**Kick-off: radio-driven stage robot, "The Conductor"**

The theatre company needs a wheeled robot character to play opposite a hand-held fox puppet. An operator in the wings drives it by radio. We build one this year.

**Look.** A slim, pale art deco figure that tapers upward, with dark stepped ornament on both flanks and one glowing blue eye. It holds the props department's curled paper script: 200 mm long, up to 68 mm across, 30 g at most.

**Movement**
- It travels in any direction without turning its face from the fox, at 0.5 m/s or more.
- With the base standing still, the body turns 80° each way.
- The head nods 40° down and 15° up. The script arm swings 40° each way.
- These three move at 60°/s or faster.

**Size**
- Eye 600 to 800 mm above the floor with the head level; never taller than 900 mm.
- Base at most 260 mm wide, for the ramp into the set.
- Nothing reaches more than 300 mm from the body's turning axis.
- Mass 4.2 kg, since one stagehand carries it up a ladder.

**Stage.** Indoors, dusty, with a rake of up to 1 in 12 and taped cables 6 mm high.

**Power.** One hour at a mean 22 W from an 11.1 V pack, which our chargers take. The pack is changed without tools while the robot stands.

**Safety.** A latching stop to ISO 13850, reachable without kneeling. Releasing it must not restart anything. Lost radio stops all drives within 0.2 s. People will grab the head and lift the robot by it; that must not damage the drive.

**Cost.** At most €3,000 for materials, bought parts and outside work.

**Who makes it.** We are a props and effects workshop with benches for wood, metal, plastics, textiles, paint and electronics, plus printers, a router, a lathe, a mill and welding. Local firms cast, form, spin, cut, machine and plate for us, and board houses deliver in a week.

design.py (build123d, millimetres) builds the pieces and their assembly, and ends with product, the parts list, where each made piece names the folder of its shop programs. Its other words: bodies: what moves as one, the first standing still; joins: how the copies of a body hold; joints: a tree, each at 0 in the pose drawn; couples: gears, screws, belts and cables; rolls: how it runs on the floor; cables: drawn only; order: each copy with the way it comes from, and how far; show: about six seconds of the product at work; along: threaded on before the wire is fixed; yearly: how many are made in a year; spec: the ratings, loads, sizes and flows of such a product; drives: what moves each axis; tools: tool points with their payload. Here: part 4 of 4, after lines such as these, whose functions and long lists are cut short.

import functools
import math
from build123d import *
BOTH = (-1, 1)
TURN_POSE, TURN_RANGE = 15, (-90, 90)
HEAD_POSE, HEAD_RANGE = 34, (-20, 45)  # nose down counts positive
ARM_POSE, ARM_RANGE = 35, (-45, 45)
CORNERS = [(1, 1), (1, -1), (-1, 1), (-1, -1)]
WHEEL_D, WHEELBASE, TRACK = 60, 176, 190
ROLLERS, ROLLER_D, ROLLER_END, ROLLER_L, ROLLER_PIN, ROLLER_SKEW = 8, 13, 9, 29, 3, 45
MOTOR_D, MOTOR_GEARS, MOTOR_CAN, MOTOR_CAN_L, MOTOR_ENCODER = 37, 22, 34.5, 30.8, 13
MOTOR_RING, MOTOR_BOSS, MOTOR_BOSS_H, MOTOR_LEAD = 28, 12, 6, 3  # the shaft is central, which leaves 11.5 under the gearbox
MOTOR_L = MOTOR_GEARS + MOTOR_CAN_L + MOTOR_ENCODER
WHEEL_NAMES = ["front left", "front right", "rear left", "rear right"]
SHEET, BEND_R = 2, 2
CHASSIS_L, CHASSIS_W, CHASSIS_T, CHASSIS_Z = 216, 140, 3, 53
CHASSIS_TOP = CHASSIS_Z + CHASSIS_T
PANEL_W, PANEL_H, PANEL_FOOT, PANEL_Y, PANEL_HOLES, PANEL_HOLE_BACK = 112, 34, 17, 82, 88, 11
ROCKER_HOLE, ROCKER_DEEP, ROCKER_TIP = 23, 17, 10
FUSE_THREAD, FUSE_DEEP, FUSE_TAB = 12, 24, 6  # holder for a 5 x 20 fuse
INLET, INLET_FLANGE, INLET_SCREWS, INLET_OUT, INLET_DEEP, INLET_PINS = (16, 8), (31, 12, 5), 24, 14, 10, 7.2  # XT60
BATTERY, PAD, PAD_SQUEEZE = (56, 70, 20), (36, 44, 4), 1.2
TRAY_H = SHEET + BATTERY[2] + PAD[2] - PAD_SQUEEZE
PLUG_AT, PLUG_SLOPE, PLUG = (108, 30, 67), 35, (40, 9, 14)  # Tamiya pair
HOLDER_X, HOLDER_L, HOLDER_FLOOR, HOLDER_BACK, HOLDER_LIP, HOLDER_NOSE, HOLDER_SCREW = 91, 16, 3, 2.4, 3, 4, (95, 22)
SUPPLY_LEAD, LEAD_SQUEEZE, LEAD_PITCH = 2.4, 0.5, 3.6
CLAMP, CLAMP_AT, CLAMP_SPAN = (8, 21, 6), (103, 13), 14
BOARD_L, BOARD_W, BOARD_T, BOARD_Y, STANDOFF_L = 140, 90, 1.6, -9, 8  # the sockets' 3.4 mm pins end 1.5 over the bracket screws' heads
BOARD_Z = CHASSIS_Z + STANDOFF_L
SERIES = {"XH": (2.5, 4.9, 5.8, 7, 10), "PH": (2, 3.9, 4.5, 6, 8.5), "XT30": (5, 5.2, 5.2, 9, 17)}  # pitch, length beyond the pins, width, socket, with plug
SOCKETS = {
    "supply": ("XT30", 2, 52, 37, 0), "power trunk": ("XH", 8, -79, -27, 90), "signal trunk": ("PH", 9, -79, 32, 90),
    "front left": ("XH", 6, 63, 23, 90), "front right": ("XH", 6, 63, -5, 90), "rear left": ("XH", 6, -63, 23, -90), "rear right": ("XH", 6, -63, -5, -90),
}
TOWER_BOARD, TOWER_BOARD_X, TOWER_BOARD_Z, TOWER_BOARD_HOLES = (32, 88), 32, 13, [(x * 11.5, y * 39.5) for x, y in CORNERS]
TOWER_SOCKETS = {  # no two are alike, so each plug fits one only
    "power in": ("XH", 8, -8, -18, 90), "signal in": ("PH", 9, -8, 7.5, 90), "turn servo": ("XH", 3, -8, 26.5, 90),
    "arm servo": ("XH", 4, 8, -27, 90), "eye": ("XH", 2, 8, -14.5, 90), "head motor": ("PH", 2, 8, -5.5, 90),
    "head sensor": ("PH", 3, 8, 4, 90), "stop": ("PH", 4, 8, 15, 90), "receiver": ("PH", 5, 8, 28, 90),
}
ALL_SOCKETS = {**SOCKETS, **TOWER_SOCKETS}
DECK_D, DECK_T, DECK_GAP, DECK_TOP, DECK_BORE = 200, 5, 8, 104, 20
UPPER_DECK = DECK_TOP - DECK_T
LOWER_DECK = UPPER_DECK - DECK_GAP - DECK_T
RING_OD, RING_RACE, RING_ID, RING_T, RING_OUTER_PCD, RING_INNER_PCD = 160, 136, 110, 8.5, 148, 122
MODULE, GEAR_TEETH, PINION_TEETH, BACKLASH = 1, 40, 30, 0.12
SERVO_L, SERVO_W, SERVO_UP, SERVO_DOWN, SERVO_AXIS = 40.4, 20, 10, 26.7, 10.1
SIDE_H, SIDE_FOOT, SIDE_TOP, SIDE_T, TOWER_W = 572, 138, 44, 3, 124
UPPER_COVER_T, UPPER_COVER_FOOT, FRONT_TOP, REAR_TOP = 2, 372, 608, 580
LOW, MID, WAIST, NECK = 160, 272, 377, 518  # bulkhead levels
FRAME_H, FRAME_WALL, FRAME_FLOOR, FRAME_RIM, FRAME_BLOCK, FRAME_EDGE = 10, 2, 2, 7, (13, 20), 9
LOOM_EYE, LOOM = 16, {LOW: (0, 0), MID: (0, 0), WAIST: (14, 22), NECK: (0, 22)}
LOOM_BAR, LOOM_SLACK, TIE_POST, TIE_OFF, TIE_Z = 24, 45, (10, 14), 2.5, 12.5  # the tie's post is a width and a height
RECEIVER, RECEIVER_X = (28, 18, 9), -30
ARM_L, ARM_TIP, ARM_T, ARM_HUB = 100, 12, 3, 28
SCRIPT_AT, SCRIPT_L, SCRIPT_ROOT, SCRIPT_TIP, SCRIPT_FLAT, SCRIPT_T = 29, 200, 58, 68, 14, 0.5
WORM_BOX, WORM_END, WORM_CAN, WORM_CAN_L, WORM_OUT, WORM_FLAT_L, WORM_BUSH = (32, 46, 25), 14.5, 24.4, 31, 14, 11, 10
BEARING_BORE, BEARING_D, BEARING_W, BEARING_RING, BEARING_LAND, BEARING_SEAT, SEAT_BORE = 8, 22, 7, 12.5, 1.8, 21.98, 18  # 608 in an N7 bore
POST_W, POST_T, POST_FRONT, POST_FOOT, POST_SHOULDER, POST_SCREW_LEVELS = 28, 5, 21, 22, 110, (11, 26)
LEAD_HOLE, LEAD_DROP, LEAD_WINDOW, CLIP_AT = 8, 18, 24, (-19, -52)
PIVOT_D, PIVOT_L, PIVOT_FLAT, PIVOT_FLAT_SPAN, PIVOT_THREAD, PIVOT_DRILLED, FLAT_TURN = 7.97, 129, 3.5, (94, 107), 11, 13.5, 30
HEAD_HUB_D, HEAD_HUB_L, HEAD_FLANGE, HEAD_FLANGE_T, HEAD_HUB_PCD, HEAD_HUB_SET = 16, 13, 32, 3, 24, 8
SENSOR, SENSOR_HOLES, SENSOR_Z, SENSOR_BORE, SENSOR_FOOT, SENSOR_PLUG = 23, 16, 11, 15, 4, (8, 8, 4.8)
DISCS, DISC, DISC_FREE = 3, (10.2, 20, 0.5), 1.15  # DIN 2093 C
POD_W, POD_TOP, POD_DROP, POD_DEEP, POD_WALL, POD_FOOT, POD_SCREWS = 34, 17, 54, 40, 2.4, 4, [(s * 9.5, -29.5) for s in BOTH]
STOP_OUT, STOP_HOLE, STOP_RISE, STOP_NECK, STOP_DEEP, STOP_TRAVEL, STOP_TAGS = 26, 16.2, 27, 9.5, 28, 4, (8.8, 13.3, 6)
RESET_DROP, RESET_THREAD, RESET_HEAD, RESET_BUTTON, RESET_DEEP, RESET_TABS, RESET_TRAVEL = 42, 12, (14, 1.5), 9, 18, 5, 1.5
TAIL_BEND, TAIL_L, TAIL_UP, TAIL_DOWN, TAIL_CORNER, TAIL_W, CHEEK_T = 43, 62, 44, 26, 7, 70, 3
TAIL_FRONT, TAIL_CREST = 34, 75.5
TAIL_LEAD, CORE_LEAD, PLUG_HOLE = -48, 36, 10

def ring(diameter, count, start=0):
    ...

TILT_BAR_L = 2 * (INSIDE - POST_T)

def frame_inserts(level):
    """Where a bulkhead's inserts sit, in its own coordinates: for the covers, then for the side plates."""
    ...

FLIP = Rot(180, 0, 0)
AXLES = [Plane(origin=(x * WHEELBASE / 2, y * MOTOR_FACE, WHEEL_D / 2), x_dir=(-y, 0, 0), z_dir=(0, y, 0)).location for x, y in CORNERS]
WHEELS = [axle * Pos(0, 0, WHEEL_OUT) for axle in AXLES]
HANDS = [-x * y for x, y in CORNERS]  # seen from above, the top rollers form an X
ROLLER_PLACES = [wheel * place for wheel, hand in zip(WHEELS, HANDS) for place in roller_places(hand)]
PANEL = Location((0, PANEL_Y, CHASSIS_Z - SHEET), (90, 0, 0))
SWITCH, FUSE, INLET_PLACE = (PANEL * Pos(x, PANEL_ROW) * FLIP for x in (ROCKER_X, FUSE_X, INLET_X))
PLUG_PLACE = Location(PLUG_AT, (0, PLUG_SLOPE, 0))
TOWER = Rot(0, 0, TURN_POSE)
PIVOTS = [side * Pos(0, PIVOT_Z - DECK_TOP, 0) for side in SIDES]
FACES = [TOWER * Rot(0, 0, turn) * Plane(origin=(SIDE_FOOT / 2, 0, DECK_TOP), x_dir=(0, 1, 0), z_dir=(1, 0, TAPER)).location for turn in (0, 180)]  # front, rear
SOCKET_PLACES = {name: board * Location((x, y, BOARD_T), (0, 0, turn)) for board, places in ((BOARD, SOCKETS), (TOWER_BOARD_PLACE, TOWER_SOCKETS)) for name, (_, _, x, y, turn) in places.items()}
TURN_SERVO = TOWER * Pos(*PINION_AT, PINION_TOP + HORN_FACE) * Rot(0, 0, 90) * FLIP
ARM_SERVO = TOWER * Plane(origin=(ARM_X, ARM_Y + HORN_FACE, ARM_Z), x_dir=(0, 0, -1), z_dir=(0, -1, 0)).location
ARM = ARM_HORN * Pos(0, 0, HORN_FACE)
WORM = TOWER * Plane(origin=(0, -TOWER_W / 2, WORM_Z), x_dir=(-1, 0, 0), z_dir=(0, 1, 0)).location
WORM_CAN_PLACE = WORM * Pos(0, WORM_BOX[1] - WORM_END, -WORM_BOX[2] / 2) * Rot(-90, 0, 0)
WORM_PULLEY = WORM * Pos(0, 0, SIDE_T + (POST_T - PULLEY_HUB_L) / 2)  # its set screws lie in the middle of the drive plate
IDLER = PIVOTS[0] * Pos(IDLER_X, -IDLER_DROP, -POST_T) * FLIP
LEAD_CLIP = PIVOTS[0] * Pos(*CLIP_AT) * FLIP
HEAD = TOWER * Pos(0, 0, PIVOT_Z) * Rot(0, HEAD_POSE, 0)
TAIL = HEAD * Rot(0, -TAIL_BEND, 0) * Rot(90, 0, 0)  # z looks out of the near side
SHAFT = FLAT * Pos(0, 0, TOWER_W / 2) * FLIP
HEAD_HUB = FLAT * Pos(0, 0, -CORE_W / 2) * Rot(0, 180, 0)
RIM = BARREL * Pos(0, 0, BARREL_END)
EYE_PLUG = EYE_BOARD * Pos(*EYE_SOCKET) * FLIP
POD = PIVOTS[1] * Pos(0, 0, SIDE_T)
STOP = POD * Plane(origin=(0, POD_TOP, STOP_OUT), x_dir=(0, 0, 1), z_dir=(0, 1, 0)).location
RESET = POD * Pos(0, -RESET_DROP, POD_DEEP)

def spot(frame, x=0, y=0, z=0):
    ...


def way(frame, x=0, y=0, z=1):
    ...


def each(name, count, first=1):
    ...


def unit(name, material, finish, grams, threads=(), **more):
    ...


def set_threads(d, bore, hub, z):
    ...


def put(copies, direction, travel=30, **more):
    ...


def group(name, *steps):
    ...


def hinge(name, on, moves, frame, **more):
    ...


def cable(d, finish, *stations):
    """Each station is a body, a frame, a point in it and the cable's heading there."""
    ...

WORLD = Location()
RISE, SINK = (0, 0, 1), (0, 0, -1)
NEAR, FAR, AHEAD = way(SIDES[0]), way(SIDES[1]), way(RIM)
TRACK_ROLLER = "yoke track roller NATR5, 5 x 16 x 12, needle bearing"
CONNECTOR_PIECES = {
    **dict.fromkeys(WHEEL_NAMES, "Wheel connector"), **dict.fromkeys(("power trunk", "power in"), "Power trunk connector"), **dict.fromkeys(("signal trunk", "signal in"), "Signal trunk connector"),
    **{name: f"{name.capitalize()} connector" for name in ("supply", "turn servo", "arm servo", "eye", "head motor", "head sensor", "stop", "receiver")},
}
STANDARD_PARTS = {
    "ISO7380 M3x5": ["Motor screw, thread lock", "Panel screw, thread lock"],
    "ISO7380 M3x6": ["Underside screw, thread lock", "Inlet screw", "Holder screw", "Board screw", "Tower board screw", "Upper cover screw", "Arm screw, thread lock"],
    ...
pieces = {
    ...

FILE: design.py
    "Idler hub": unit(TRACK_ROLLER, "steel", "steel", 4), "Idler roller": unit(TRACK_ROLLER, "steel", "steel", 10),
    "Idler spacer": unit("aluminium round spacer M5 x 3, plain, outside 10", "aluminium", "aluminium", 0.5),
    "Far spacer": unit("bearing spacer 8 x 12 x 10", "aluminium", "aluminium", 1.6),
    "Head hub": unit("flange hub, bore 8, flange 32, four countersunk holes on 24, two M4 set screws", "steel", "zinc steel", 27, set_threads(4, BEARING_BORE, HEAD_HUB_D, HEAD_HUB_SET)),
    "Head encoder": unit("AS5600 absolute magnetic encoder module, 3.3 V, with JST PH socket and plug", "FR4", "green plastic", 2.5),
    "Radio receiver": unit("2.4 GHz radio receiver, SBUS, 5 V", "ABS", "black plastic", 6),
    "Eye dome": unit("lamp dome lens 56 mm, translucent blue", "PC", "#1420f0 plastic", 10),
    "Script": unit("printed paper script, three leaves", "paper", "#ebe7e8 paper", 7),
    **{name: {"bought": size} for size, names in STANDARD_PARTS.items() for name in names},
    "Bracket screw, thread lock": {"bought": "ISO7380 M3x8", "finish": "stainless steel"},
}


def wheel_parts(k):
    hand = f"{'Right' if HANDS[k] > 0 else 'Left'} hand mecanum"
    number = HANDS[:k + 1].count(HANDS[k])
    return [f"Mecanum hub-{k + 1}", f"{hand} plates-{number}", f"{hand} pins-{number}"]


def rollers(k):
    return each("Mecanum roller", ROLLERS, k * ROLLERS + 1)


FRAMES = dict(zip(LOOM, ["Low bulkhead-1", "Mid bulkhead-1", "Arm frame-1", "Neck bulkhead-1"]))
FRAME_INSERTS = [(FRAMES[level], TOWER * place) for level in LOOM for place in frame_inserts(level)]
CONNECTORS = [*each("Wheel connector", 4), "Supply connector-1", "Power trunk connector-1", "Signal trunk connector-1"]
TOWER_CONNECTORS = [f"{CONNECTOR_PIECES[name]}-{2 if name in ('power in', 'signal in', 'eye') else 1}" for name in TOWER_SOCKETS]
WHEEL_JOINTS = [f"{name} wheel" for name in WHEEL_NAMES]
bodies = {
    "chassis": ["Chassis plate-1"],
    **{WHEEL_JOINTS[k]: [f"Wheel motor shaft-{k + 1}", f"Coupling-{k + 1}", *each("Coupling set screw, thread lock", 2, 2 * k + 1), *wheel_parts(k), f"Wheel screw, thread lock-{k + 1}"] for k in range(4)},
    **{f"roller {k + 1}": [f"Mecanum roller-{k + 1}"] for k in range(4 * ROLLERS)},
    "tower": ["Turntable inner ring-1", "Upper deck-1", "Servo bridge-1", "Clear lid-1", *each("Bridge stud", 2), *each("Bridge washer", 2), *each("Bridge nut", 2),
              *each("Servo case", 2), *each("Servo washer", 8), *each("Servo screw, nylon patch", 8), *each("Cable tie", 3), "Lead clip-1",
              *each("Foot angle", 2), *each("Inner ring screw, nylon patch", 4), "Near side-1", "Far side-1", *each("Foot screw", 3), *each("Foot nut", 3), *each("Side screw", 9),
              *each("Lower relief", 2), *each("Upper relief", 2), *each("Lower relief insert", 10), *each("Upper relief insert", 4), *each("Flange screw", 6), *each("Relief screw", 8),
              *FRAMES.values(), *each("Frame insert", len(FRAME_INSERTS)), *each("Servo insert", 4), "Radio receiver-1",
              "Tower board-1", *each("Tower board insert", 4), *each("Tower board screw", 4), *TOWER_CONNECTORS,
              "Front cover-1", "Rear cover-1", "Upper front cover-1", "Upper rear cover-1", *each("Cover screw", 8), *each("Lap screw", 3), *each("Upper cover screw", 4),
              "Head motor gearbox-1", "Head motor can-1", *each("Gearbox screw, nylon patch", 4), "Head belt-1", "Idler spacer-1", "Idler hub-1", "Idler washer-1", "Idler screw, nylon patch-1", "Idler nut-1",
              "Drive plate-1", "Bearing post-1", *each("Socket insert", 4), *each("Socket screw, nylon patch", 4), *each("Bearing outer ring", 2),
              "Outboard plate-1", "Outboard bearing outer ring-1", *each("Outboard spacer", 3), *each("Outboard washer", 3), *each("Outboard screw, nylon patch", 3),
              "Tilt stop bar-1", "Tilt stop sleeve-1", *each("Tilt stop screw, nylon patch", 2),
              "Sensor holder-1", *each("Sensor holder screw, nylon patch", 2), "Head encoder-1", *each("Encoder screw", 2), "Stop pod-1", *each("Pod screw, nylon patch", 2),
              "Stop button body-1", "Stop button nut-1", "Stop button contacts-1", "Reset button body-1", "Reset button nut-1"],
    "turn pinion": ["Servo output-1", "Turn pinion-1", *each("Pinion screw, thread lock", 4)],
    "arm": ["Servo output-2", "Arm-1", *each("Arm screw, thread lock", 4), "Script-1"],
    "motor pulley": ["Head motor shaft-1", "Motor pulley-1", *each("Motor pulley set screw, thread lock", 2), "Pulley journal-1", "Journal clip-1", "Outboard bearing inner ring-1"],
    "idler": ["Idler roller-1"],
    "head": ["Head core-1", *each("Head cheek", 2), "Head hub-1", *each("Hub insert", 4), *each("Hub screw, nylon patch", 4), *each("Hub set screw, thread lock", 2),
             *each("Core insert", 4), "Barrel-1", *each("Barrel screw", 4), *each("Barrel insert", 3),
             "Rim-1", *each("Rim screw", 3), "Eye dome-1", "Bezel-1", "Eye board-1", "Eye connector-1", *each("Eye screw", 3), *each("Bearing inner ring", 2),
             "Head pulley-1", "Clutch bush-1", *each("Clutch lining", 2), "Clutch plate-1", *each("Clutch spring", DISCS), *each("Clutch nut", 2),
             "Pivot shaft-1", "Pivot washer-1", "Pivot screw, thread lock-1", "Pivot clip-1", "Sensor magnet-1", "Far spacer-1"],
    "stop button": ["Stop button head-1"],
    "reset button": ["Reset button-1"],
    "rocker": ["Main switch rocker-1"],
}
joins = [
    *[[copy, "Chassis plate-1", "press"] for copy in each("Board standoff", 8)],
    *[[copy, "Chassis plate-1", "snap"] for copy in each("Grommet", 2)],
    *[[f"Bracket nut-{k + 1}", f"Motor bracket-{k // 4 + 1}", "press"] for k in range(16)],
    *[[copy, "Main board-1", "solder"] for copy in CONNECTORS],
    *[[copy, "Tower board-1", "solder"] for copy in TOWER_CONNECTORS],
    ["Eye connector-1", "Eye board-1", "solder"],
    ["Clear lid-1", "Servo bridge-1", "glue"],
    ["Gate nut-1", "Switch panel-1", "press"], ["Loom bush-1", "Turn gear-1", "press"], ["Lead clip-1", "Near side-1", "glue"],
    ["Battery pad-1", "Chassis plate-1", "glue"], ["Battery socket-1", "Plug holder-1", "glue"], ["Main switch-1", "Switch panel-1", "snap"],
    *[[f"Bridge stud-{k}", f"Foot angle-{k}", "press"] for k in (1, 2)],
    *[[f"Cable tie-{k}", frame, "tie"] for k, frame in enumerate(list(FRAMES.values())[1:], 1)],
    *[[f"Lower relief insert-{k + 1}", f"Lower relief-{k // 6 + 1}", "press"] for k in range(10)],
    *[[f"Upper relief insert-{k + 1}", f"Upper relief-{k // 2 + 1}", "press"] for k in range(4)],
    *[[f"Frame insert-{k + 1}", frame, "press"] for k, (frame, _) in enumerate(FRAME_INSERTS)],
    *[[copy, "Arm frame-1", "press"] for copy in each("Servo insert", 4)],
    *[[copy, "Mid bulkhead-1", "press"] for copy in each("Tower board insert", 4)],
    *[[copy, "Neck bulkhead-1", "press"] for copy in each("Socket insert", 4)],
    *[[copy, "Head core-1", "press"] for copy in each("Core insert", 4) + each("Hub insert", 4)],
    *[[copy, "Barrel-1", "press"] for copy in each("Barrel insert", 3)],
    ["Bearing outer ring-1", "Drive plate-1", "press"], ["Bearing outer ring-2", "Bearing post-1", "press"], ["Outboard bearing outer ring-1", "Outboard plate-1", "press"],
    ["Pulley journal-1", "Motor pulley-1", "press"], ["Clutch bush-1", "Head pulley-1", "press"], ["Tilt stop sleeve-1", "Tilt stop bar-1", "press"],
    ["Sensor magnet-1", "Pivot shaft-1", "glue"], ["Pivot clip-1", "Pivot shaft-1", "snap"], ["Journal clip-1", "Pulley journal-1", "snap"],
    ["Radio receiver-1", "Mid bulkhead-1", "glue"], ["Script-1", "Arm-1", "glue"],  # both by double-sided tape, which peels off
]
joints = [
    *[{**hinge(name, "chassis", name, wheel), "axis": [0, 1, 0]} for name, wheel in zip(WHEEL_JOINTS, WHEELS)],
    *[hinge(f"roller {k + 1}", WHEEL_JOINTS[k // ROLLERS], f"roller {k + 1}", place) for k, place in enumerate(ROLLER_PLACES)],
    hinge("tower turn", "chassis", "tower", Pos(0, 0, UPPER_DECK - RING_T / 2), range=[a - TURN_POSE for a in TURN_RANGE]),
    hinge("turn pinion", "tower", "turn pinion", Pos(TURN_SERVO.position)),
    hinge("arm swing", "tower", "arm", ARM * FLIP, range=[a - ARM_POSE for a in ARM_RANGE]),
    hinge("head tilt", "tower", "head", TAIL * FLIP, range=[a - HEAD_POSE for a in HEAD_RANGE]),
    hinge("motor pulley", "tower", "motor pulley", WORM),
    hinge("idler", "tower", "idler", IDLER),
    *[{"name": name, "type": "slide", "on": "tower", "moves": name, "at": spot(frame), "axis": way(frame, z=-1), "range": [0, travel], "holds_by": [button, f"{name.capitalize()} body-1"]}
      for name, frame, travel, button in (("stop button", STOP, STOP_TRAVEL, "Stop button head-1"), ("reset button", RESET, RESET_TRAVEL, "Reset button-1"))],
    hinge("main switch", "chassis", "rocker", SWITCH * Rot(0, -90, 0), range=[0, 2 * ROCKER_TIP], holds_by=["Main switch rocker-1", "Main switch-1"]),
]


def drive_steps(k):
    out, n = way(AXLES[k]), k + 1
    return [group(f"drive {n}", f"Motor bracket-{n}", put(each("Bracket nut", 4, 4 * k + 1), SINK, 8),
                  put([f"Wheel motor-{n}", f"Wheel motor shaft-{n}"], way(AXLES[k], z=-1), 60), put(each("Motor screw, thread lock", 4, 4 * k + 1), out, 10),
                  put(f"Coupling-{n}", out), put(f"Coupling set screw, thread lock-{2 * k + 1}", RISE, 8), put(f"Coupling set screw, thread lock-{2 * k + 2}", way(AXLES[k], 1, 0, 0), 8)),
            put(f"@drive {n}", SINK), put(each("Bracket screw, thread lock", 4, 4 * k + 1), RISE, 12),
            put([*wheel_parts(k), *rollers(k)], out), put(f"Wheel screw, thread lock-{n}", out, 22)]


def frame_group(level, *more):
    inserts = [put(f"Frame insert-{k + 1}", way(place), 8) for k, (frame, place) in enumerate(FRAME_INSERTS) if frame == FRAMES[level]]
    return group(FRAMES[level][:-2], FRAMES[level], *inserts, *more)


def relief_groups(n, count, first, inward):
    return [group(f"lower relief {n}", f"Lower relief-{n}", put(each("Lower relief insert", count, first), inward, 8)),
            group(f"upper relief {n}", f"Upper relief-{n}", put(each("Upper relief insert", 2, 2 * n - 1), inward, 8))]


def bearing_step(n, outward):
    return put([f"Bearing outer ring-{n}", f"Bearing inner ring-{n}"], outward, 10)


def set_screw_steps(name, frame):
    return [put(f"{name}-1", way(frame, 0, 1, 0), 8), put(f"{name}-2", way(frame, 1, 0, 0), 8)]


# Upkeep: the pack slides out of the far side, past a gate on a thumb screw, and the fuse is beside it. The tower's plugs lie behind the front cover.
# The greased turn drive lifts out through the front, on two nuts. The belt is set at the idler's one screw, through the slot in the far side.
# A key reaches the motor pulley's set screws through the drive plate's rear edge, behind the upper rear cover.
# The clutch is set on the bench, to slip at 0.8 N m, and its nuts are jammed; the sensor reads the shaft, so a slip loses no position.
# With the trunk unplugged and the four screws in the foot angles out, the tower lifts off.
order = [
    {"put": ["Chassis plate-1"]}, put(each("Board standoff", 8), SINK, 12), put(each("Grommet", 2), RISE, 10),
    *[step for k in range(4) for step in drive_steps(k)],
    put("Battery pad-1", SINK), put("Battery tray-1", SINK), put(each("Chassis washer", 2), SINK, 5), put(each("Underside screw, thread lock", 2), SINK, 10),
    put(each("Pillar", 4), RISE), put(each("Pillar screw, thread lock", 4), SINK, 14),
    group("switch panel", "Switch panel-1", put(["Gate nut-1", "Battery inlet-1"], way(PANEL), 20), put(each("Inlet screw", 2), way(SWITCH), 10),
          put("Fuse holder-1", way(SWITCH), 35), put("Fuse holder nut-1", way(PANEL)), put(["Main switch-1", "Main switch rocker-1"], way(SWITCH))),
    put("@switch panel", way(SWITCH), 40), put(each("Panel screw, thread lock", 2), SINK, 10),
    put("Plug holder-1", RISE), put("Holder screw-1", RISE, 10), put("Lead clamp-1", RISE, 10), put(each("Clamp screw, nylon patch", 2), RISE, 16),
    put(["Battery socket-1", "Battery plug-1"], way(PLUG_PLACE)),
    group("main board", "Main board-1", put(CONNECTORS, RISE, 10)), put("@main board", RISE), put(each("Board screw", 8), RISE, 10),
    group("turntable", "Lower deck-1", put("Turn gear-1", RISE, 10), put("Loom bush-1", RISE, 16), put(each("Small deck washer", 3), SINK, 5), put(each("Gear screw, nylon patch", 3), SINK, 16),
          put(["Turntable outer ring-1", "Turntable inner ring-1"], RISE, 12), put(each("Large deck washer", 4, 5), SINK, 5), put(each("Outer ring screw, nylon patch", 4), SINK, 16)),
    put("@turntable", RISE), put(each("Large deck washer", 4), RISE, 5), put(each("Deck screw, nylon patch", 4), RISE, 16),
    *[group(f"foot {k}", f"Foot angle-{k}", put(f"Bridge stud-{k}", SINK, 20)) for k in (1, 2)],
    put("Upper deck-1", RISE), put("@foot 1", RISE), put("@foot 2", RISE), put(each("Inner ring screw, nylon patch", 4), RISE, 20),
    group("tower board", "Tower board-1", put(TOWER_CONNECTORS, RISE, 10)),
    frame_group(LOW), frame_group(MID, put(["Radio receiver-1", *each("Tower board insert", 4)], RISE, 15), put("@tower board", RISE), put(each("Tower board screw", 4), RISE, 10)),
    group("drive plate", "Drive plate-1", bearing_step(1, NEAR)), group("tilt stop", "Tilt stop bar-1", put("Tilt stop sleeve-1", FAR, TILT_BAR_L)),
    frame_group(NECK, put(each("Socket insert", 2), NEAR, 12), put(each("Socket insert", 2, 3), FAR, 12), put("@drive plate", NEAR), put(each("Socket screw, nylon patch", 2), NEAR, 14),
                put("@tilt stop", FAR), put("Tilt stop screw, nylon patch-1", NEAR, 16)),
    group("motor pulley", "Motor pulley-1", put("Pulley journal-1", FAR, 10)),
    group("head motor", {"put": ["Head motor gearbox-1", "Head motor can-1", "Head motor shaft-1"]}, put("@motor pulley", FAR, 16), *set_screw_steps("Motor pulley set screw, thread lock", WORM_PULLEY)),
    frame_group(WAIST, put(each("Servo insert", 4), NEAR, 8), put(["Servo case-2", "Servo output-2"], NEAR, 40), put(each("Servo washer", 4, 5), NEAR, 5),
                put(each("Servo screw, nylon patch", 4, 5), NEAR, 10), put("Arm-1", NEAR, 10), put(each("Arm screw, thread lock", 4), NEAR, 10)),
    *relief_groups(1, 6, 1, FAR), *relief_groups(2, 4, 7, NEAR),
    group("near side", "Near side-1", put("@upper relief 1", NEAR), put(each("Relief screw", 2), FAR, 12), put("@lower relief 1", NEAR),
          put("@Low bulkhead", FAR), put("@Mid bulkhead", FAR), put(each("Flange screw", 4, 3), FAR, 14), put("@Arm frame", FAR), put("Side screw-1", NEAR, 12),
          put("@Neck bulkhead", FAR), put("@head motor", NEAR), put(each("Gearbox screw, nylon patch", 4), FAR, 16), put("Lead clip-1", FAR, 10),
          put("Idler nut-1", way(PIVOTS[0], 1, 0, 0)), put("Idler spacer-1", FAR, 6), put(["Idler hub-1", "Idler roller-1"], FAR, 10), put("Idler washer-1", FAR, 5), put("Idler screw, nylon patch-1", FAR, 24)),
    put("@near side", RISE, 60), put("Foot screw-1", NEAR, 16), put("Foot nut-1", FAR, 10), put(each("Flange screw", 2), FAR, 12),
    group("far side", "Far side-1", put("@upper relief 2", FAR), put("@lower relief 2", FAR), put(each("Relief screw", 6, 3), NEAR, 12)),
    group("eye", "Rim-1", put("Eye dome-1", AHEAD), put("Bezel-1", AHEAD, 40), put("Eye board-1", way(RIM, z=-1)),
          put("Eye connector-1", way(EYE_PLUG), 10), put(each("Eye screw", 3), way(RIM, z=-1), 20)),
    group("barrel", "Barrel-1", put(each("Barrel insert", 3), AHEAD, 8)),
    group("head", "Head core-1", put([*each("Hub insert", 4), *each("Core insert", 2)], FAR, 8), put(each("Core insert", 2, 3), NEAR, 8), put("Head hub-1", FAR, 10), put(each("Hub screw, nylon patch", 4), FAR, 16),
          put("Head cheek-1", NEAR), put("Head cheek-2", FAR), put("@barrel", AHEAD, 60), put(each("Barrel screw", 2), FAR, 14), put(each("Barrel screw", 2, 3), NEAR, 14),
          put("@eye", AHEAD), put(each("Rim screw", 3), AHEAD, 16)),
    group("pulley", "Head pulley-1", put("Clutch bush-1", NEAR, 20)),
    group("shaft", "Pivot shaft-1", put("Sensor magnet-1", FAR, 6),
          *[put(copy, FAR, PIVOT_L) for copy in ("Clutch lining-1", "@pulley", "Clutch lining-2", "Clutch plate-1", *each("Clutch spring", DISCS), *each("Clutch nut", 2))],
          {"put": ["Head belt-1"], "in_place": "threaded"}),
    group("outboard plate", "Outboard plate-1", put(["Outboard bearing outer ring-1", "Outboard bearing inner ring-1"], FAR, 10)), group("bearing post", "Bearing post-1", bearing_step(2, FAR)),
    # The belt slides onto the small pulley with the idler backed off, and is set once both pulleys lie between their bearings.
    put("@shaft", FAR), put("Pivot washer-1", NEAR, 6), put("Pivot screw, thread lock-1", NEAR, 14),
    put(each("Outboard spacer", 3), FAR, 20), put("@outboard plate", FAR, 12), put(each("Outboard washer", 3), FAR, 5), put(each("Outboard screw, nylon patch", 3), FAR, 28),
    put("Journal clip-1", RISE, 14),
    put("@head", FAR, PIVOT_L), put("Far spacer-1", FAR), put("@bearing post", FAR), put([*each("Socket screw, nylon patch", 2, 3), "Tilt stop screw, nylon patch-2"], FAR, 16),
    put("Pivot clip-1", way(SHAFT, -1, 0, 0), 14), *set_screw_steps("Hub set screw, thread lock", HEAD_HUB),
    put("Sensor holder-1", FAR, 15), put(each("Sensor holder screw, nylon patch", 2), FAR, 18), put("Head encoder-1", FAR, 10), put(each("Encoder screw", 2), FAR, 10),
    put("@far side", FAR), put(each("Foot screw", 2, 2), FAR, 16), put(each("Side screw", 8, 2), FAR, 12),
    *[{"put": [f"Foot nut-{k}"], "path": [[8 * v for v in NEAR], [60 * v for v in way(face)]]} for k, face in enumerate(FACES, 2)],
    group("stop pod", "Stop pod-1", put(["Stop button body-1", "Stop button head-1"], RISE, 15),
          *[{"put": [copy], "path": [[0, 0, -drop], [POD_DEEP * v for v in NEAR]]} for copy, drop in (("Stop button nut-1", 8), ("Stop button contacts-1", 2))],
          put(["Reset button body-1", "Reset button-1"], FAR), put("Reset button nut-1", NEAR, POD_DEEP)),
    put("@stop pod", FAR), put(each("Pod screw, nylon patch", 2), FAR, 50),
    group("turn drive", "Servo bridge-1", put("Clear lid-1", SINK, 10), put(["Servo case-1", "Servo output-1"], RISE), put(each("Servo washer", 4), RISE, 5), put(each("Servo screw, nylon patch", 4), RISE, 10),
          put("Turn pinion-1", SINK, 10), put(each("Pinion screw, thread lock", 4), SINK, 12)),
    {"put": ["@turn drive"], "path": [[0, 0, 14], [80 * v for v in way(TOWER, 1, 0, 0)]]},
    *[{"put": each(name, 2), "path": [[0, 0, 10], [80 * v for v in way(TOWER, 1, 0, 0)]]} for name in ("Bridge washer", "Bridge nut")],
    {"put": each("Cable tie", 3), "in_place": "tied"},
    put("Upper front cover-1", way(FACES[0]), 10), put("Front cover-1", way(FACES[0])),
    *[{"put": [copy], "path": [[10 * v for v in way(FACES[1])], [TOWER_W * v for v in FAR]]} for copy in ("Upper rear cover-1", "Rear cover-1")],
    put([*each("Cover screw", 4), *each("Lap screw", 2), *each("Upper cover screw", 2)], way(FACES[0]), 14),
    put([*each("Cover screw", 4, 5), "Lap screw-3", *each("Upper cover screw", 2, 3)], way(FACES[1]), 14),
    {"put": ["Script-1"], "path": [[2 * v for v in NEAR], [60 * v for v in way(ARM, 1, 0, 0)]]},
    put("Battery-1", way(SWITCH), 80), put("Battery gate-1", way(SWITCH), 10), put("Gate thumb screw-1", way(SWITCH), 10),
]

# Supply rails
#   BATT   11.1 V, 14 A peak: pack, XT60 inlet, 15 A fuse, white plug (the isolator and charging point), 16 A main switch, XT30 socket
#   MOTOR  11.1 V, 14 A peak: BATT through a MOSFET and the stop relay, either of which cuts it; the MOSFET closes 45 ms later and holds the inrush to 4 A
#   SERVO  6 V, 5 A: step-down converter on MOTOR, with a 1.5 A resettable fuse for each servo
#   LOGIC  5 V, 1 A: regulator on BATT; the controller gives 3.3 V, 0.1 A to the encoders
# Loads and inputs
#   4 wheel motors, 2.3 A each, and their Hall encoders: one 3.6 A bridge and one 3 A plug each, six-core lead through a grommet;
#   a hardware limit on the sum of the four motor currents cuts all four bridges before the wheels' joint pull reaches 16 N
#   trunk to the tower board: eight 22 AWG cores on 3 A plugs, and nine 26 AWG signal cores
#   head motor, limited to 0.32 A: fifth bridge, two red leads soldered to its tags; its worm is the brake
#   turn and arm servos, 2.3 A each: SERVO and a pulse output, three 22 AWG cores
#   head encoder: analogue input, three-core lead; radio receiver: LOGIC and a serial input, three-core lead
#   eye, 0.08 A: BATT through a resettable fuse and a dimming transistor, orange two-core lead
#   stop and reset buttons, two cores each: the stop drops a self-holding relay that feeds the stop relay's coil, and only the reset picks it up again
# With the stop relay open, its back contact puts 6.8 ohms across MOTOR, which brakes the wheels without tipping the robot.
# The controller's program is not part of this design. It must keep the joints to their ranges, hold the robot to 0.8 m/s, ramp the wheels at 2 m/s2 at most,
# since the robot tips at 3.5, and drop the stop relay after 100 ms without a signal. It reads the self-holding relay, and starts again only from centred sticks.
LANES = {"turn servo": (-1.5, 6.3), "head sensor": (4, 3), "head motor": (-3, -1.5), "stop": (-1.5, 4), "eye": (1.5, -4)}
TIE_CLEAR, TRUNK_Z, PACK_LEADS, CORE = TIE_POST[1] + 2, LOWER_DECK - 5.5, -20, 1.5
RED_LEAD = "#c8201c rubber"
SERVO_CORES = [(-1, "#50301c rubber"), (0, RED_LEAD), (1, "#d8782c rubber")]  # ground, supply, pulse


def from_socket(name, pin=0, heading=RISE):
    """pin counts from the socket's middle."""
    pitch, *_, high = SERIES[ALL_SOCKETS[name][0]]
    return ("chassis" if name in SOCKETS else "tower", SOCKET_PLACES[name], (pin * pitch, 0, high), heading)


def on_chassis(point, heading):
    return ("chassis", WORLD, point, heading)


def in_tower(point, heading):
    return ("tower", TOWER, point, heading)


def through_eyes(levels, a, b):
    return [in_tower((LOOM[level][0] + a, LOOM[level][1] + b, level + z), RISE) for level in levels for z in (-3, TIE_CLEAR)]


def down_to(name, pin, b):
    """From the tie on the mid bulkhead, over and down into a socket of the tower board."""
    series, _, x, y, _ = TOWER_SOCKETS[name]
    x, y = TOWER_BOARD_X + x, y + pin * SERIES[series][0]
    return [in_tower((x / 2, (y + b) / 2, MID + 42), (x, y - b, 0)), from_socket(name, pin, SINK)]


def loom(name, pin=0, x=0):
    """From a socket of the tower board up through the two upper eyes and their ties."""
    a, b = LANES[name]
    return [from_socket(name, pin), *through_eyes((WAIST, NECK), a + x, b)]


def trunk_core(name, k, d, lanes, finish):
    """From the main board under the deck, up through the hollow gear and a loop that takes the twist, to the tower board."""
    _, ways, x, y, _ = SOCKETS[f"{name} trunk"]
    pin, side, (a, b) = k - (ways - 1) / 2, y + BOARD_Y, ring(lanes, ways)[k]
    inward = Vector(-x - 24, -side).normalized()
    return cable(d, finish, from_socket(f"{name} trunk", pin), on_chassis((x + 20, side + 2 + pin * d, TRUNK_Z), (1, 0, 0)), on_chassis((a - 8 * inward.X, b - 8 * inward.Y, TRUNK_Z - 1), tuple(inward)),
                 on_chassis((a, b, LOWER_DECK), RISE), on_chassis((a, b, DECK_TOP), RISE), in_tower((a, b, LOW + 1), RISE), in_tower((a, b + LOOM_SLACK, (LOW + MID) / 2), RISE),
                 *through_eyes([MID], a, b), *down_to(f"{name} in", pin, b))


def wheel_cable(k):
    x, y = CORNERS[k]
    return cable(3.6, "black rubber", from_socket(WHEEL_NAMES[k]), on_chassis((x * 75.5, y * 9.5, LOWER_DECK - 2.5), (x, -0.35 * y, 0)),
                 on_chassis((x * WHEELBASE / 2, y * 5, BOARD_Z + 11), SINK), ("chassis", AXLES[k], (0, MOTOR_CAN / 2 + 0.3, MOTOR_LEAD - MOTOR_L), (0, -1, 0)))


def inlet_pin(s, z, heading):
    return ("chassis", INLET_PLACE, (s * INLET_PINS / 2, 0, z), heading)


def fuse_tag(s, heading):
    return ("chassis", FUSE, (3.5 * s, 0, -FUSE_DEEP - FUSE_TAB), heading)

def pack_lead(s, finish):
    return cable(SUPPLY_LEAD, finish, on_chassis((PACK_LEADS + 1.5 * s, PANEL_Y - 0.5, CHASSIS_Z - TRAY_H + SHEET + BATTERY[2] / 2), (0, 1, 0)),
                 on_chassis((-29 + 2.5 * s, 108, 56), (-0.5, 0, 1)), inlet_pin(s, INLET_OUT, SINK))


def plug_lead(s, finish, *start):
    """Along the chassis, through the clamp, over the plug holder's lip, and in a loop to the white plug."""
    y = CLAMP_AT[1] - s * LEAD_PITCH / 2
    clamped = [on_chassis((CLAMP_AT[0] + end * CLAMP[0] / 2, y, CHASSIS_TOP + HOLDER_FLOOR + (SUPPLY_LEAD - LEAD_SQUEEZE) / 2), (1, 0, 0)) for end in BOTH]
    return cable(SUPPLY_LEAD, finish, *start, on_chassis((62, 42, 63 + 1.5 * s), (1, 0, 0)), on_chassis((79 - s, 27 - s, 63 + s), (0.5, -1, 0)), *clamped,
                 on_chassis((115, y, 52), SINK), on_chassis((118 + s, 22 - s, 37 - s), (0.7, 1, -0.1)), on_chassis((127.5 + 1.8 * s, PLUG_AT[1], 49.5 + 2.3 * s), RISE),
                 ("chassis", PLUG_PLACE, (PLUG[0] / 2, 0, 3 * s), (-1, 0, 0)))


def button_core(k):
    """The outer two of the four go up to the stop button, the inner two down to the reset."""
    pin = k - 1.5
    x, s = 1.4 * pin, math.copysign(1, -pin)
    to_stop = [("tower", POD, (5 * s, -23, 14), RISE), ("tower", STOP, (-STOP_TAGS[0] / 2, s * STOP_TAGS[1] / 2, -STOP_DEEP - STOP_TAGS[2]), RISE)]
    to_reset = [("tower", POD, (1.5 * s, -31, 8), (0, -1, 0)), ("tower", RESET, (s * RESET_TABS / 2, 0, -RESET_DEEP - RESET_TABS), RISE)]
    return cable(1.3, "black rubber", *loom("stop", pin, x), in_tower((x - 4, 47, 590), RISE), in_tower((x, 47, 631), RISE), ("tower", POD, (-x, 2.5 - LEAD_WINDOW, -SIDE_T - POST_T), RISE),
                 ("tower", POD, (-x, 2.5 - LEAD_WINDOW, 0), RISE), *(to_stop if abs(pin) > 1 else to_reset))


def turn_servo_core(s, finish):
    x, (a, b) = CORE * s, LANES["turn servo"]
    return cable(CORE, finish, ("tower", TURN_SERVO, (SERVO_AXIS, -x, 4 - SERVO_DOWN), (1, 0, 0)), in_tower((19, 38 + x, 140), (-1, 0, 0.1)), in_tower((a + x + 2, 22, 143), (-0.3, -1, 0.1)),
                 in_tower((a + x, b, LOW - 2), RISE), in_tower((a + x, b, LOW + FRAME_H), RISE), *through_eyes([MID], a + x, b), *down_to("turn servo", s, b))


def arm_servo_core(s, finish):
    return cable(CORE, finish, from_socket("arm servo", s - 0.5), *[("tower", ARM_SERVO, (SERVO_AXIS + gap, CORE * s, 4 - SERVO_DOWN), (-1, 0, 0)) for gap in (25, 0)])


def eye_core(s, finish):
    y = 0.8 * s
    return cable(1.6, finish, *loom("eye", s / 2, y), in_tower((-28, 4 + y, 589), (-1, -0.1, 0)), in_tower((-65, y, 609), RISE), ("head", TAIL, (TAIL_LEAD, -TAIL_DOWN, -y), (0.3, 1, 0)),
                 ("head", HEAD, (5, y, CORE_LEAD), (1, 0, 0.1)), ("head", HEAD, (TAIL_FRONT, y, CORE_LEAD), (1, 0, 0)), ("head", EYE_PLUG, (y, 0, SERIES["XH"][-1]), SINK))


def head_motor_lead(s):
    """Over the outboard plate, up the near side through its clip, and out through the gap in the drive plate."""
    x = 0.9 * s
    return cable(1.5, RED_LEAD, *loom("head motor", s / 2, x), in_tower((x - 18, -22, 578), (-0.1, -1, 0.7)), *[("tower", LEAD_CLIP, (x, y, 2.4), (0, -1, 0)) for y in (8, 0, -24)],
                 ("tower", PIVOTS[0], (-8, -LEAD_DROP - x, -POST_T / 2 - 0.5), (1, 0, 0)), ("tower", PIVOTS[0], (x, -LEAD_DROP, SIDE_T + 1), RISE), ("tower", WORM_CAN_PLACE, (-5 * s, 0, WORM_CAN_L + 3), SINK))


cables = [
    pack_lead(1, RED_LEAD), pack_lead(-1, "black rubber"),
    cable(SUPPLY_LEAD, RED_LEAD, inlet_pin(1, -INLET_DEEP, SINK), on_chassis((-22, 52, 71), (1, -1, 0)), on_chassis((2, 42, 71), (1, 0, 0)), fuse_tag(-1, RISE)),
    plug_lead(1, RED_LEAD, fuse_tag(1, SINK), on_chassis((31, 42, 67), (1, 0, -0.2))),
    plug_lead(-1, "#701018 rubber", inlet_pin(-1, -INLET_DEEP, SINK), on_chassis((-20, 43, 62), (1, 0, 0))),
    cable(SUPPLY_LEAD, RED_LEAD, ("chassis", PLUG_PLACE, (-PLUG[0] / 2, 0, 3), (-1, 0, 0)), on_chassis((84, 32, 82.5), (-1, 0.4, 0)), on_chassis((50, 46, 78), (-1, 0, -0.2)), ("chassis", SWITCH, (0, -3.5, -ROCKER_DEEP - 8), RISE)),
    cable(SUPPLY_LEAD, RED_LEAD, ("chassis", SWITCH, (0, 3.5, -ROCKER_DEEP - 8), SINK), on_chassis((37, 40, 80), (0.3, -1, 0.7)), from_socket("supply", -0.5, (1, -0.7, -0.6))),
    cable(SUPPLY_LEAD, "black rubber", ("chassis", PLUG_PLACE, (-PLUG[0] / 2, 0, -3), (-1, 0, 0)), on_chassis((70, 28, 83.5), (-1, 0, 0)), from_socket("supply", 0.5, (-1, 0, -0.8))),
    *[wheel_cable(k) for k in range(4)],
    *[trunk_core("power", k, CORE, 9, "#701018 rubber" if k % 2 else "black rubber") for k in range(8)],
    *[trunk_core("signal", k, 1.1, 4.4, "black rubber") for k in range(9)],
    *[core(s, finish) for core in (turn_servo_core, arm_servo_core) for s, finish in SERVO_CORES],
    cable(2.2, "black rubber", from_socket("receiver"), in_tower((10, 18, MID + 58), (-1, -0.5, 0)), in_tower((RECEIVER_X + 10, 0, MID + FRAME_FLOOR + RECEIVER[2]), SINK)),
    head_motor_lead(1), head_motor_lead(-1), *[button_core(k) for k in range(4)],
    cable(2, "#d8782c rubber", *loom("head sensor"), in_tower((22, 48, FRONT_TOP + 3), (0.4, 0.1, 1)), in_tower((31, 52, 634), RISE), ("tower", PIVOTS[1], (-12, -LEAD_DROP, -POST_T / 2 - 1), (1, 0, 0)),
          ("tower", PIVOTS[1], (0, -LEAD_DROP - 1, SIDE_T + 2), RISE), ("tower", PIVOTS[1], (0, -SENSOR / 2, SENSOR_Z + BOARD_T + SENSOR_PLUG[2] / 2), (0, 1, 0))),
    eye_core(-1, "#d8582c rubber"), eye_core(1, "#b8381c rubber"),
]

product = {
    "name": "Theatre robot on mecanum wheels",
    "yearly": 1,
    "pieces": pieces,
    "bodies": bodies,
    "joins": joins,
    "joints": joints,
    "couples": [{"follows": "turn pinion", "drive": "tower turn", "ratio": GEAR_TEETH / PINION_TEETH, "between": ["Turn pinion-1", "Turn gear-1"]},
                {"follows": "motor pulley", "drive": "head tilt", "between": ["Motor pulley-1", "Head pulley-1"], "belt": "Head belt-1"}],
    "rolls": {"along": [1, 0, 0], "wheels": [[name, *rollers(k)] for k, name in enumerate(WHEEL_JOINTS)]},
    "drives": [*[{"joint": name, "by": [f"Wheel motor-{k + 1}", f"Wheel motor shaft-{k + 1}"], "rated": 0.21, "peak": 0.31, "speed": 2640} for k, name in enumerate(WHEEL_JOINTS)],
               {"joint": "tower turn", "by": ["Servo case-1", "Servo output-1"], "rated": 0.75, "peak": 2.2, "speed": 90},
               {"joint": "arm swing", "by": ["Servo case-2", "Servo output-2"], "rated": 0.6, "peak": 1.8, "speed": 90},
               {"joint": "head tilt", "by": ["Head motor gearbox-1", "Head motor shaft-1"], "rated": 0.76, "peak": 0.76, "speed": 96}],
    "tools": [{"on": "Arm-1", "at": spot(ARM, SCRIPT_AT + SCRIPT_L / 2, 0, ARM_T), "payload_kg": 0.03}],
    "cables": cables,
    "order": order,
    "spec": {"grams": 4200, "volts": 11.1, "watts": 22, "run_hours": 1},
    "show": [{"light": True, "move": {"roll": 220, "head tilt": -54}, "seconds": 1.2},
             {"move": {"tower turn": -75, "arm swing": -75}, "seconds": 1.3},
             {"move": {"tower turn": -20, "arm swing": -10, "head tilt": -20}, "seconds": 1.1},
             {"move": {"arm swing": -60, "head tilt": -50, "tower turn": 45}, "seconds": 1.2},
             {"move": {"roll": 0, "tower turn": 0, "arm swing": 0, "head tilt": 0}, "seconds": 1.2}],
}
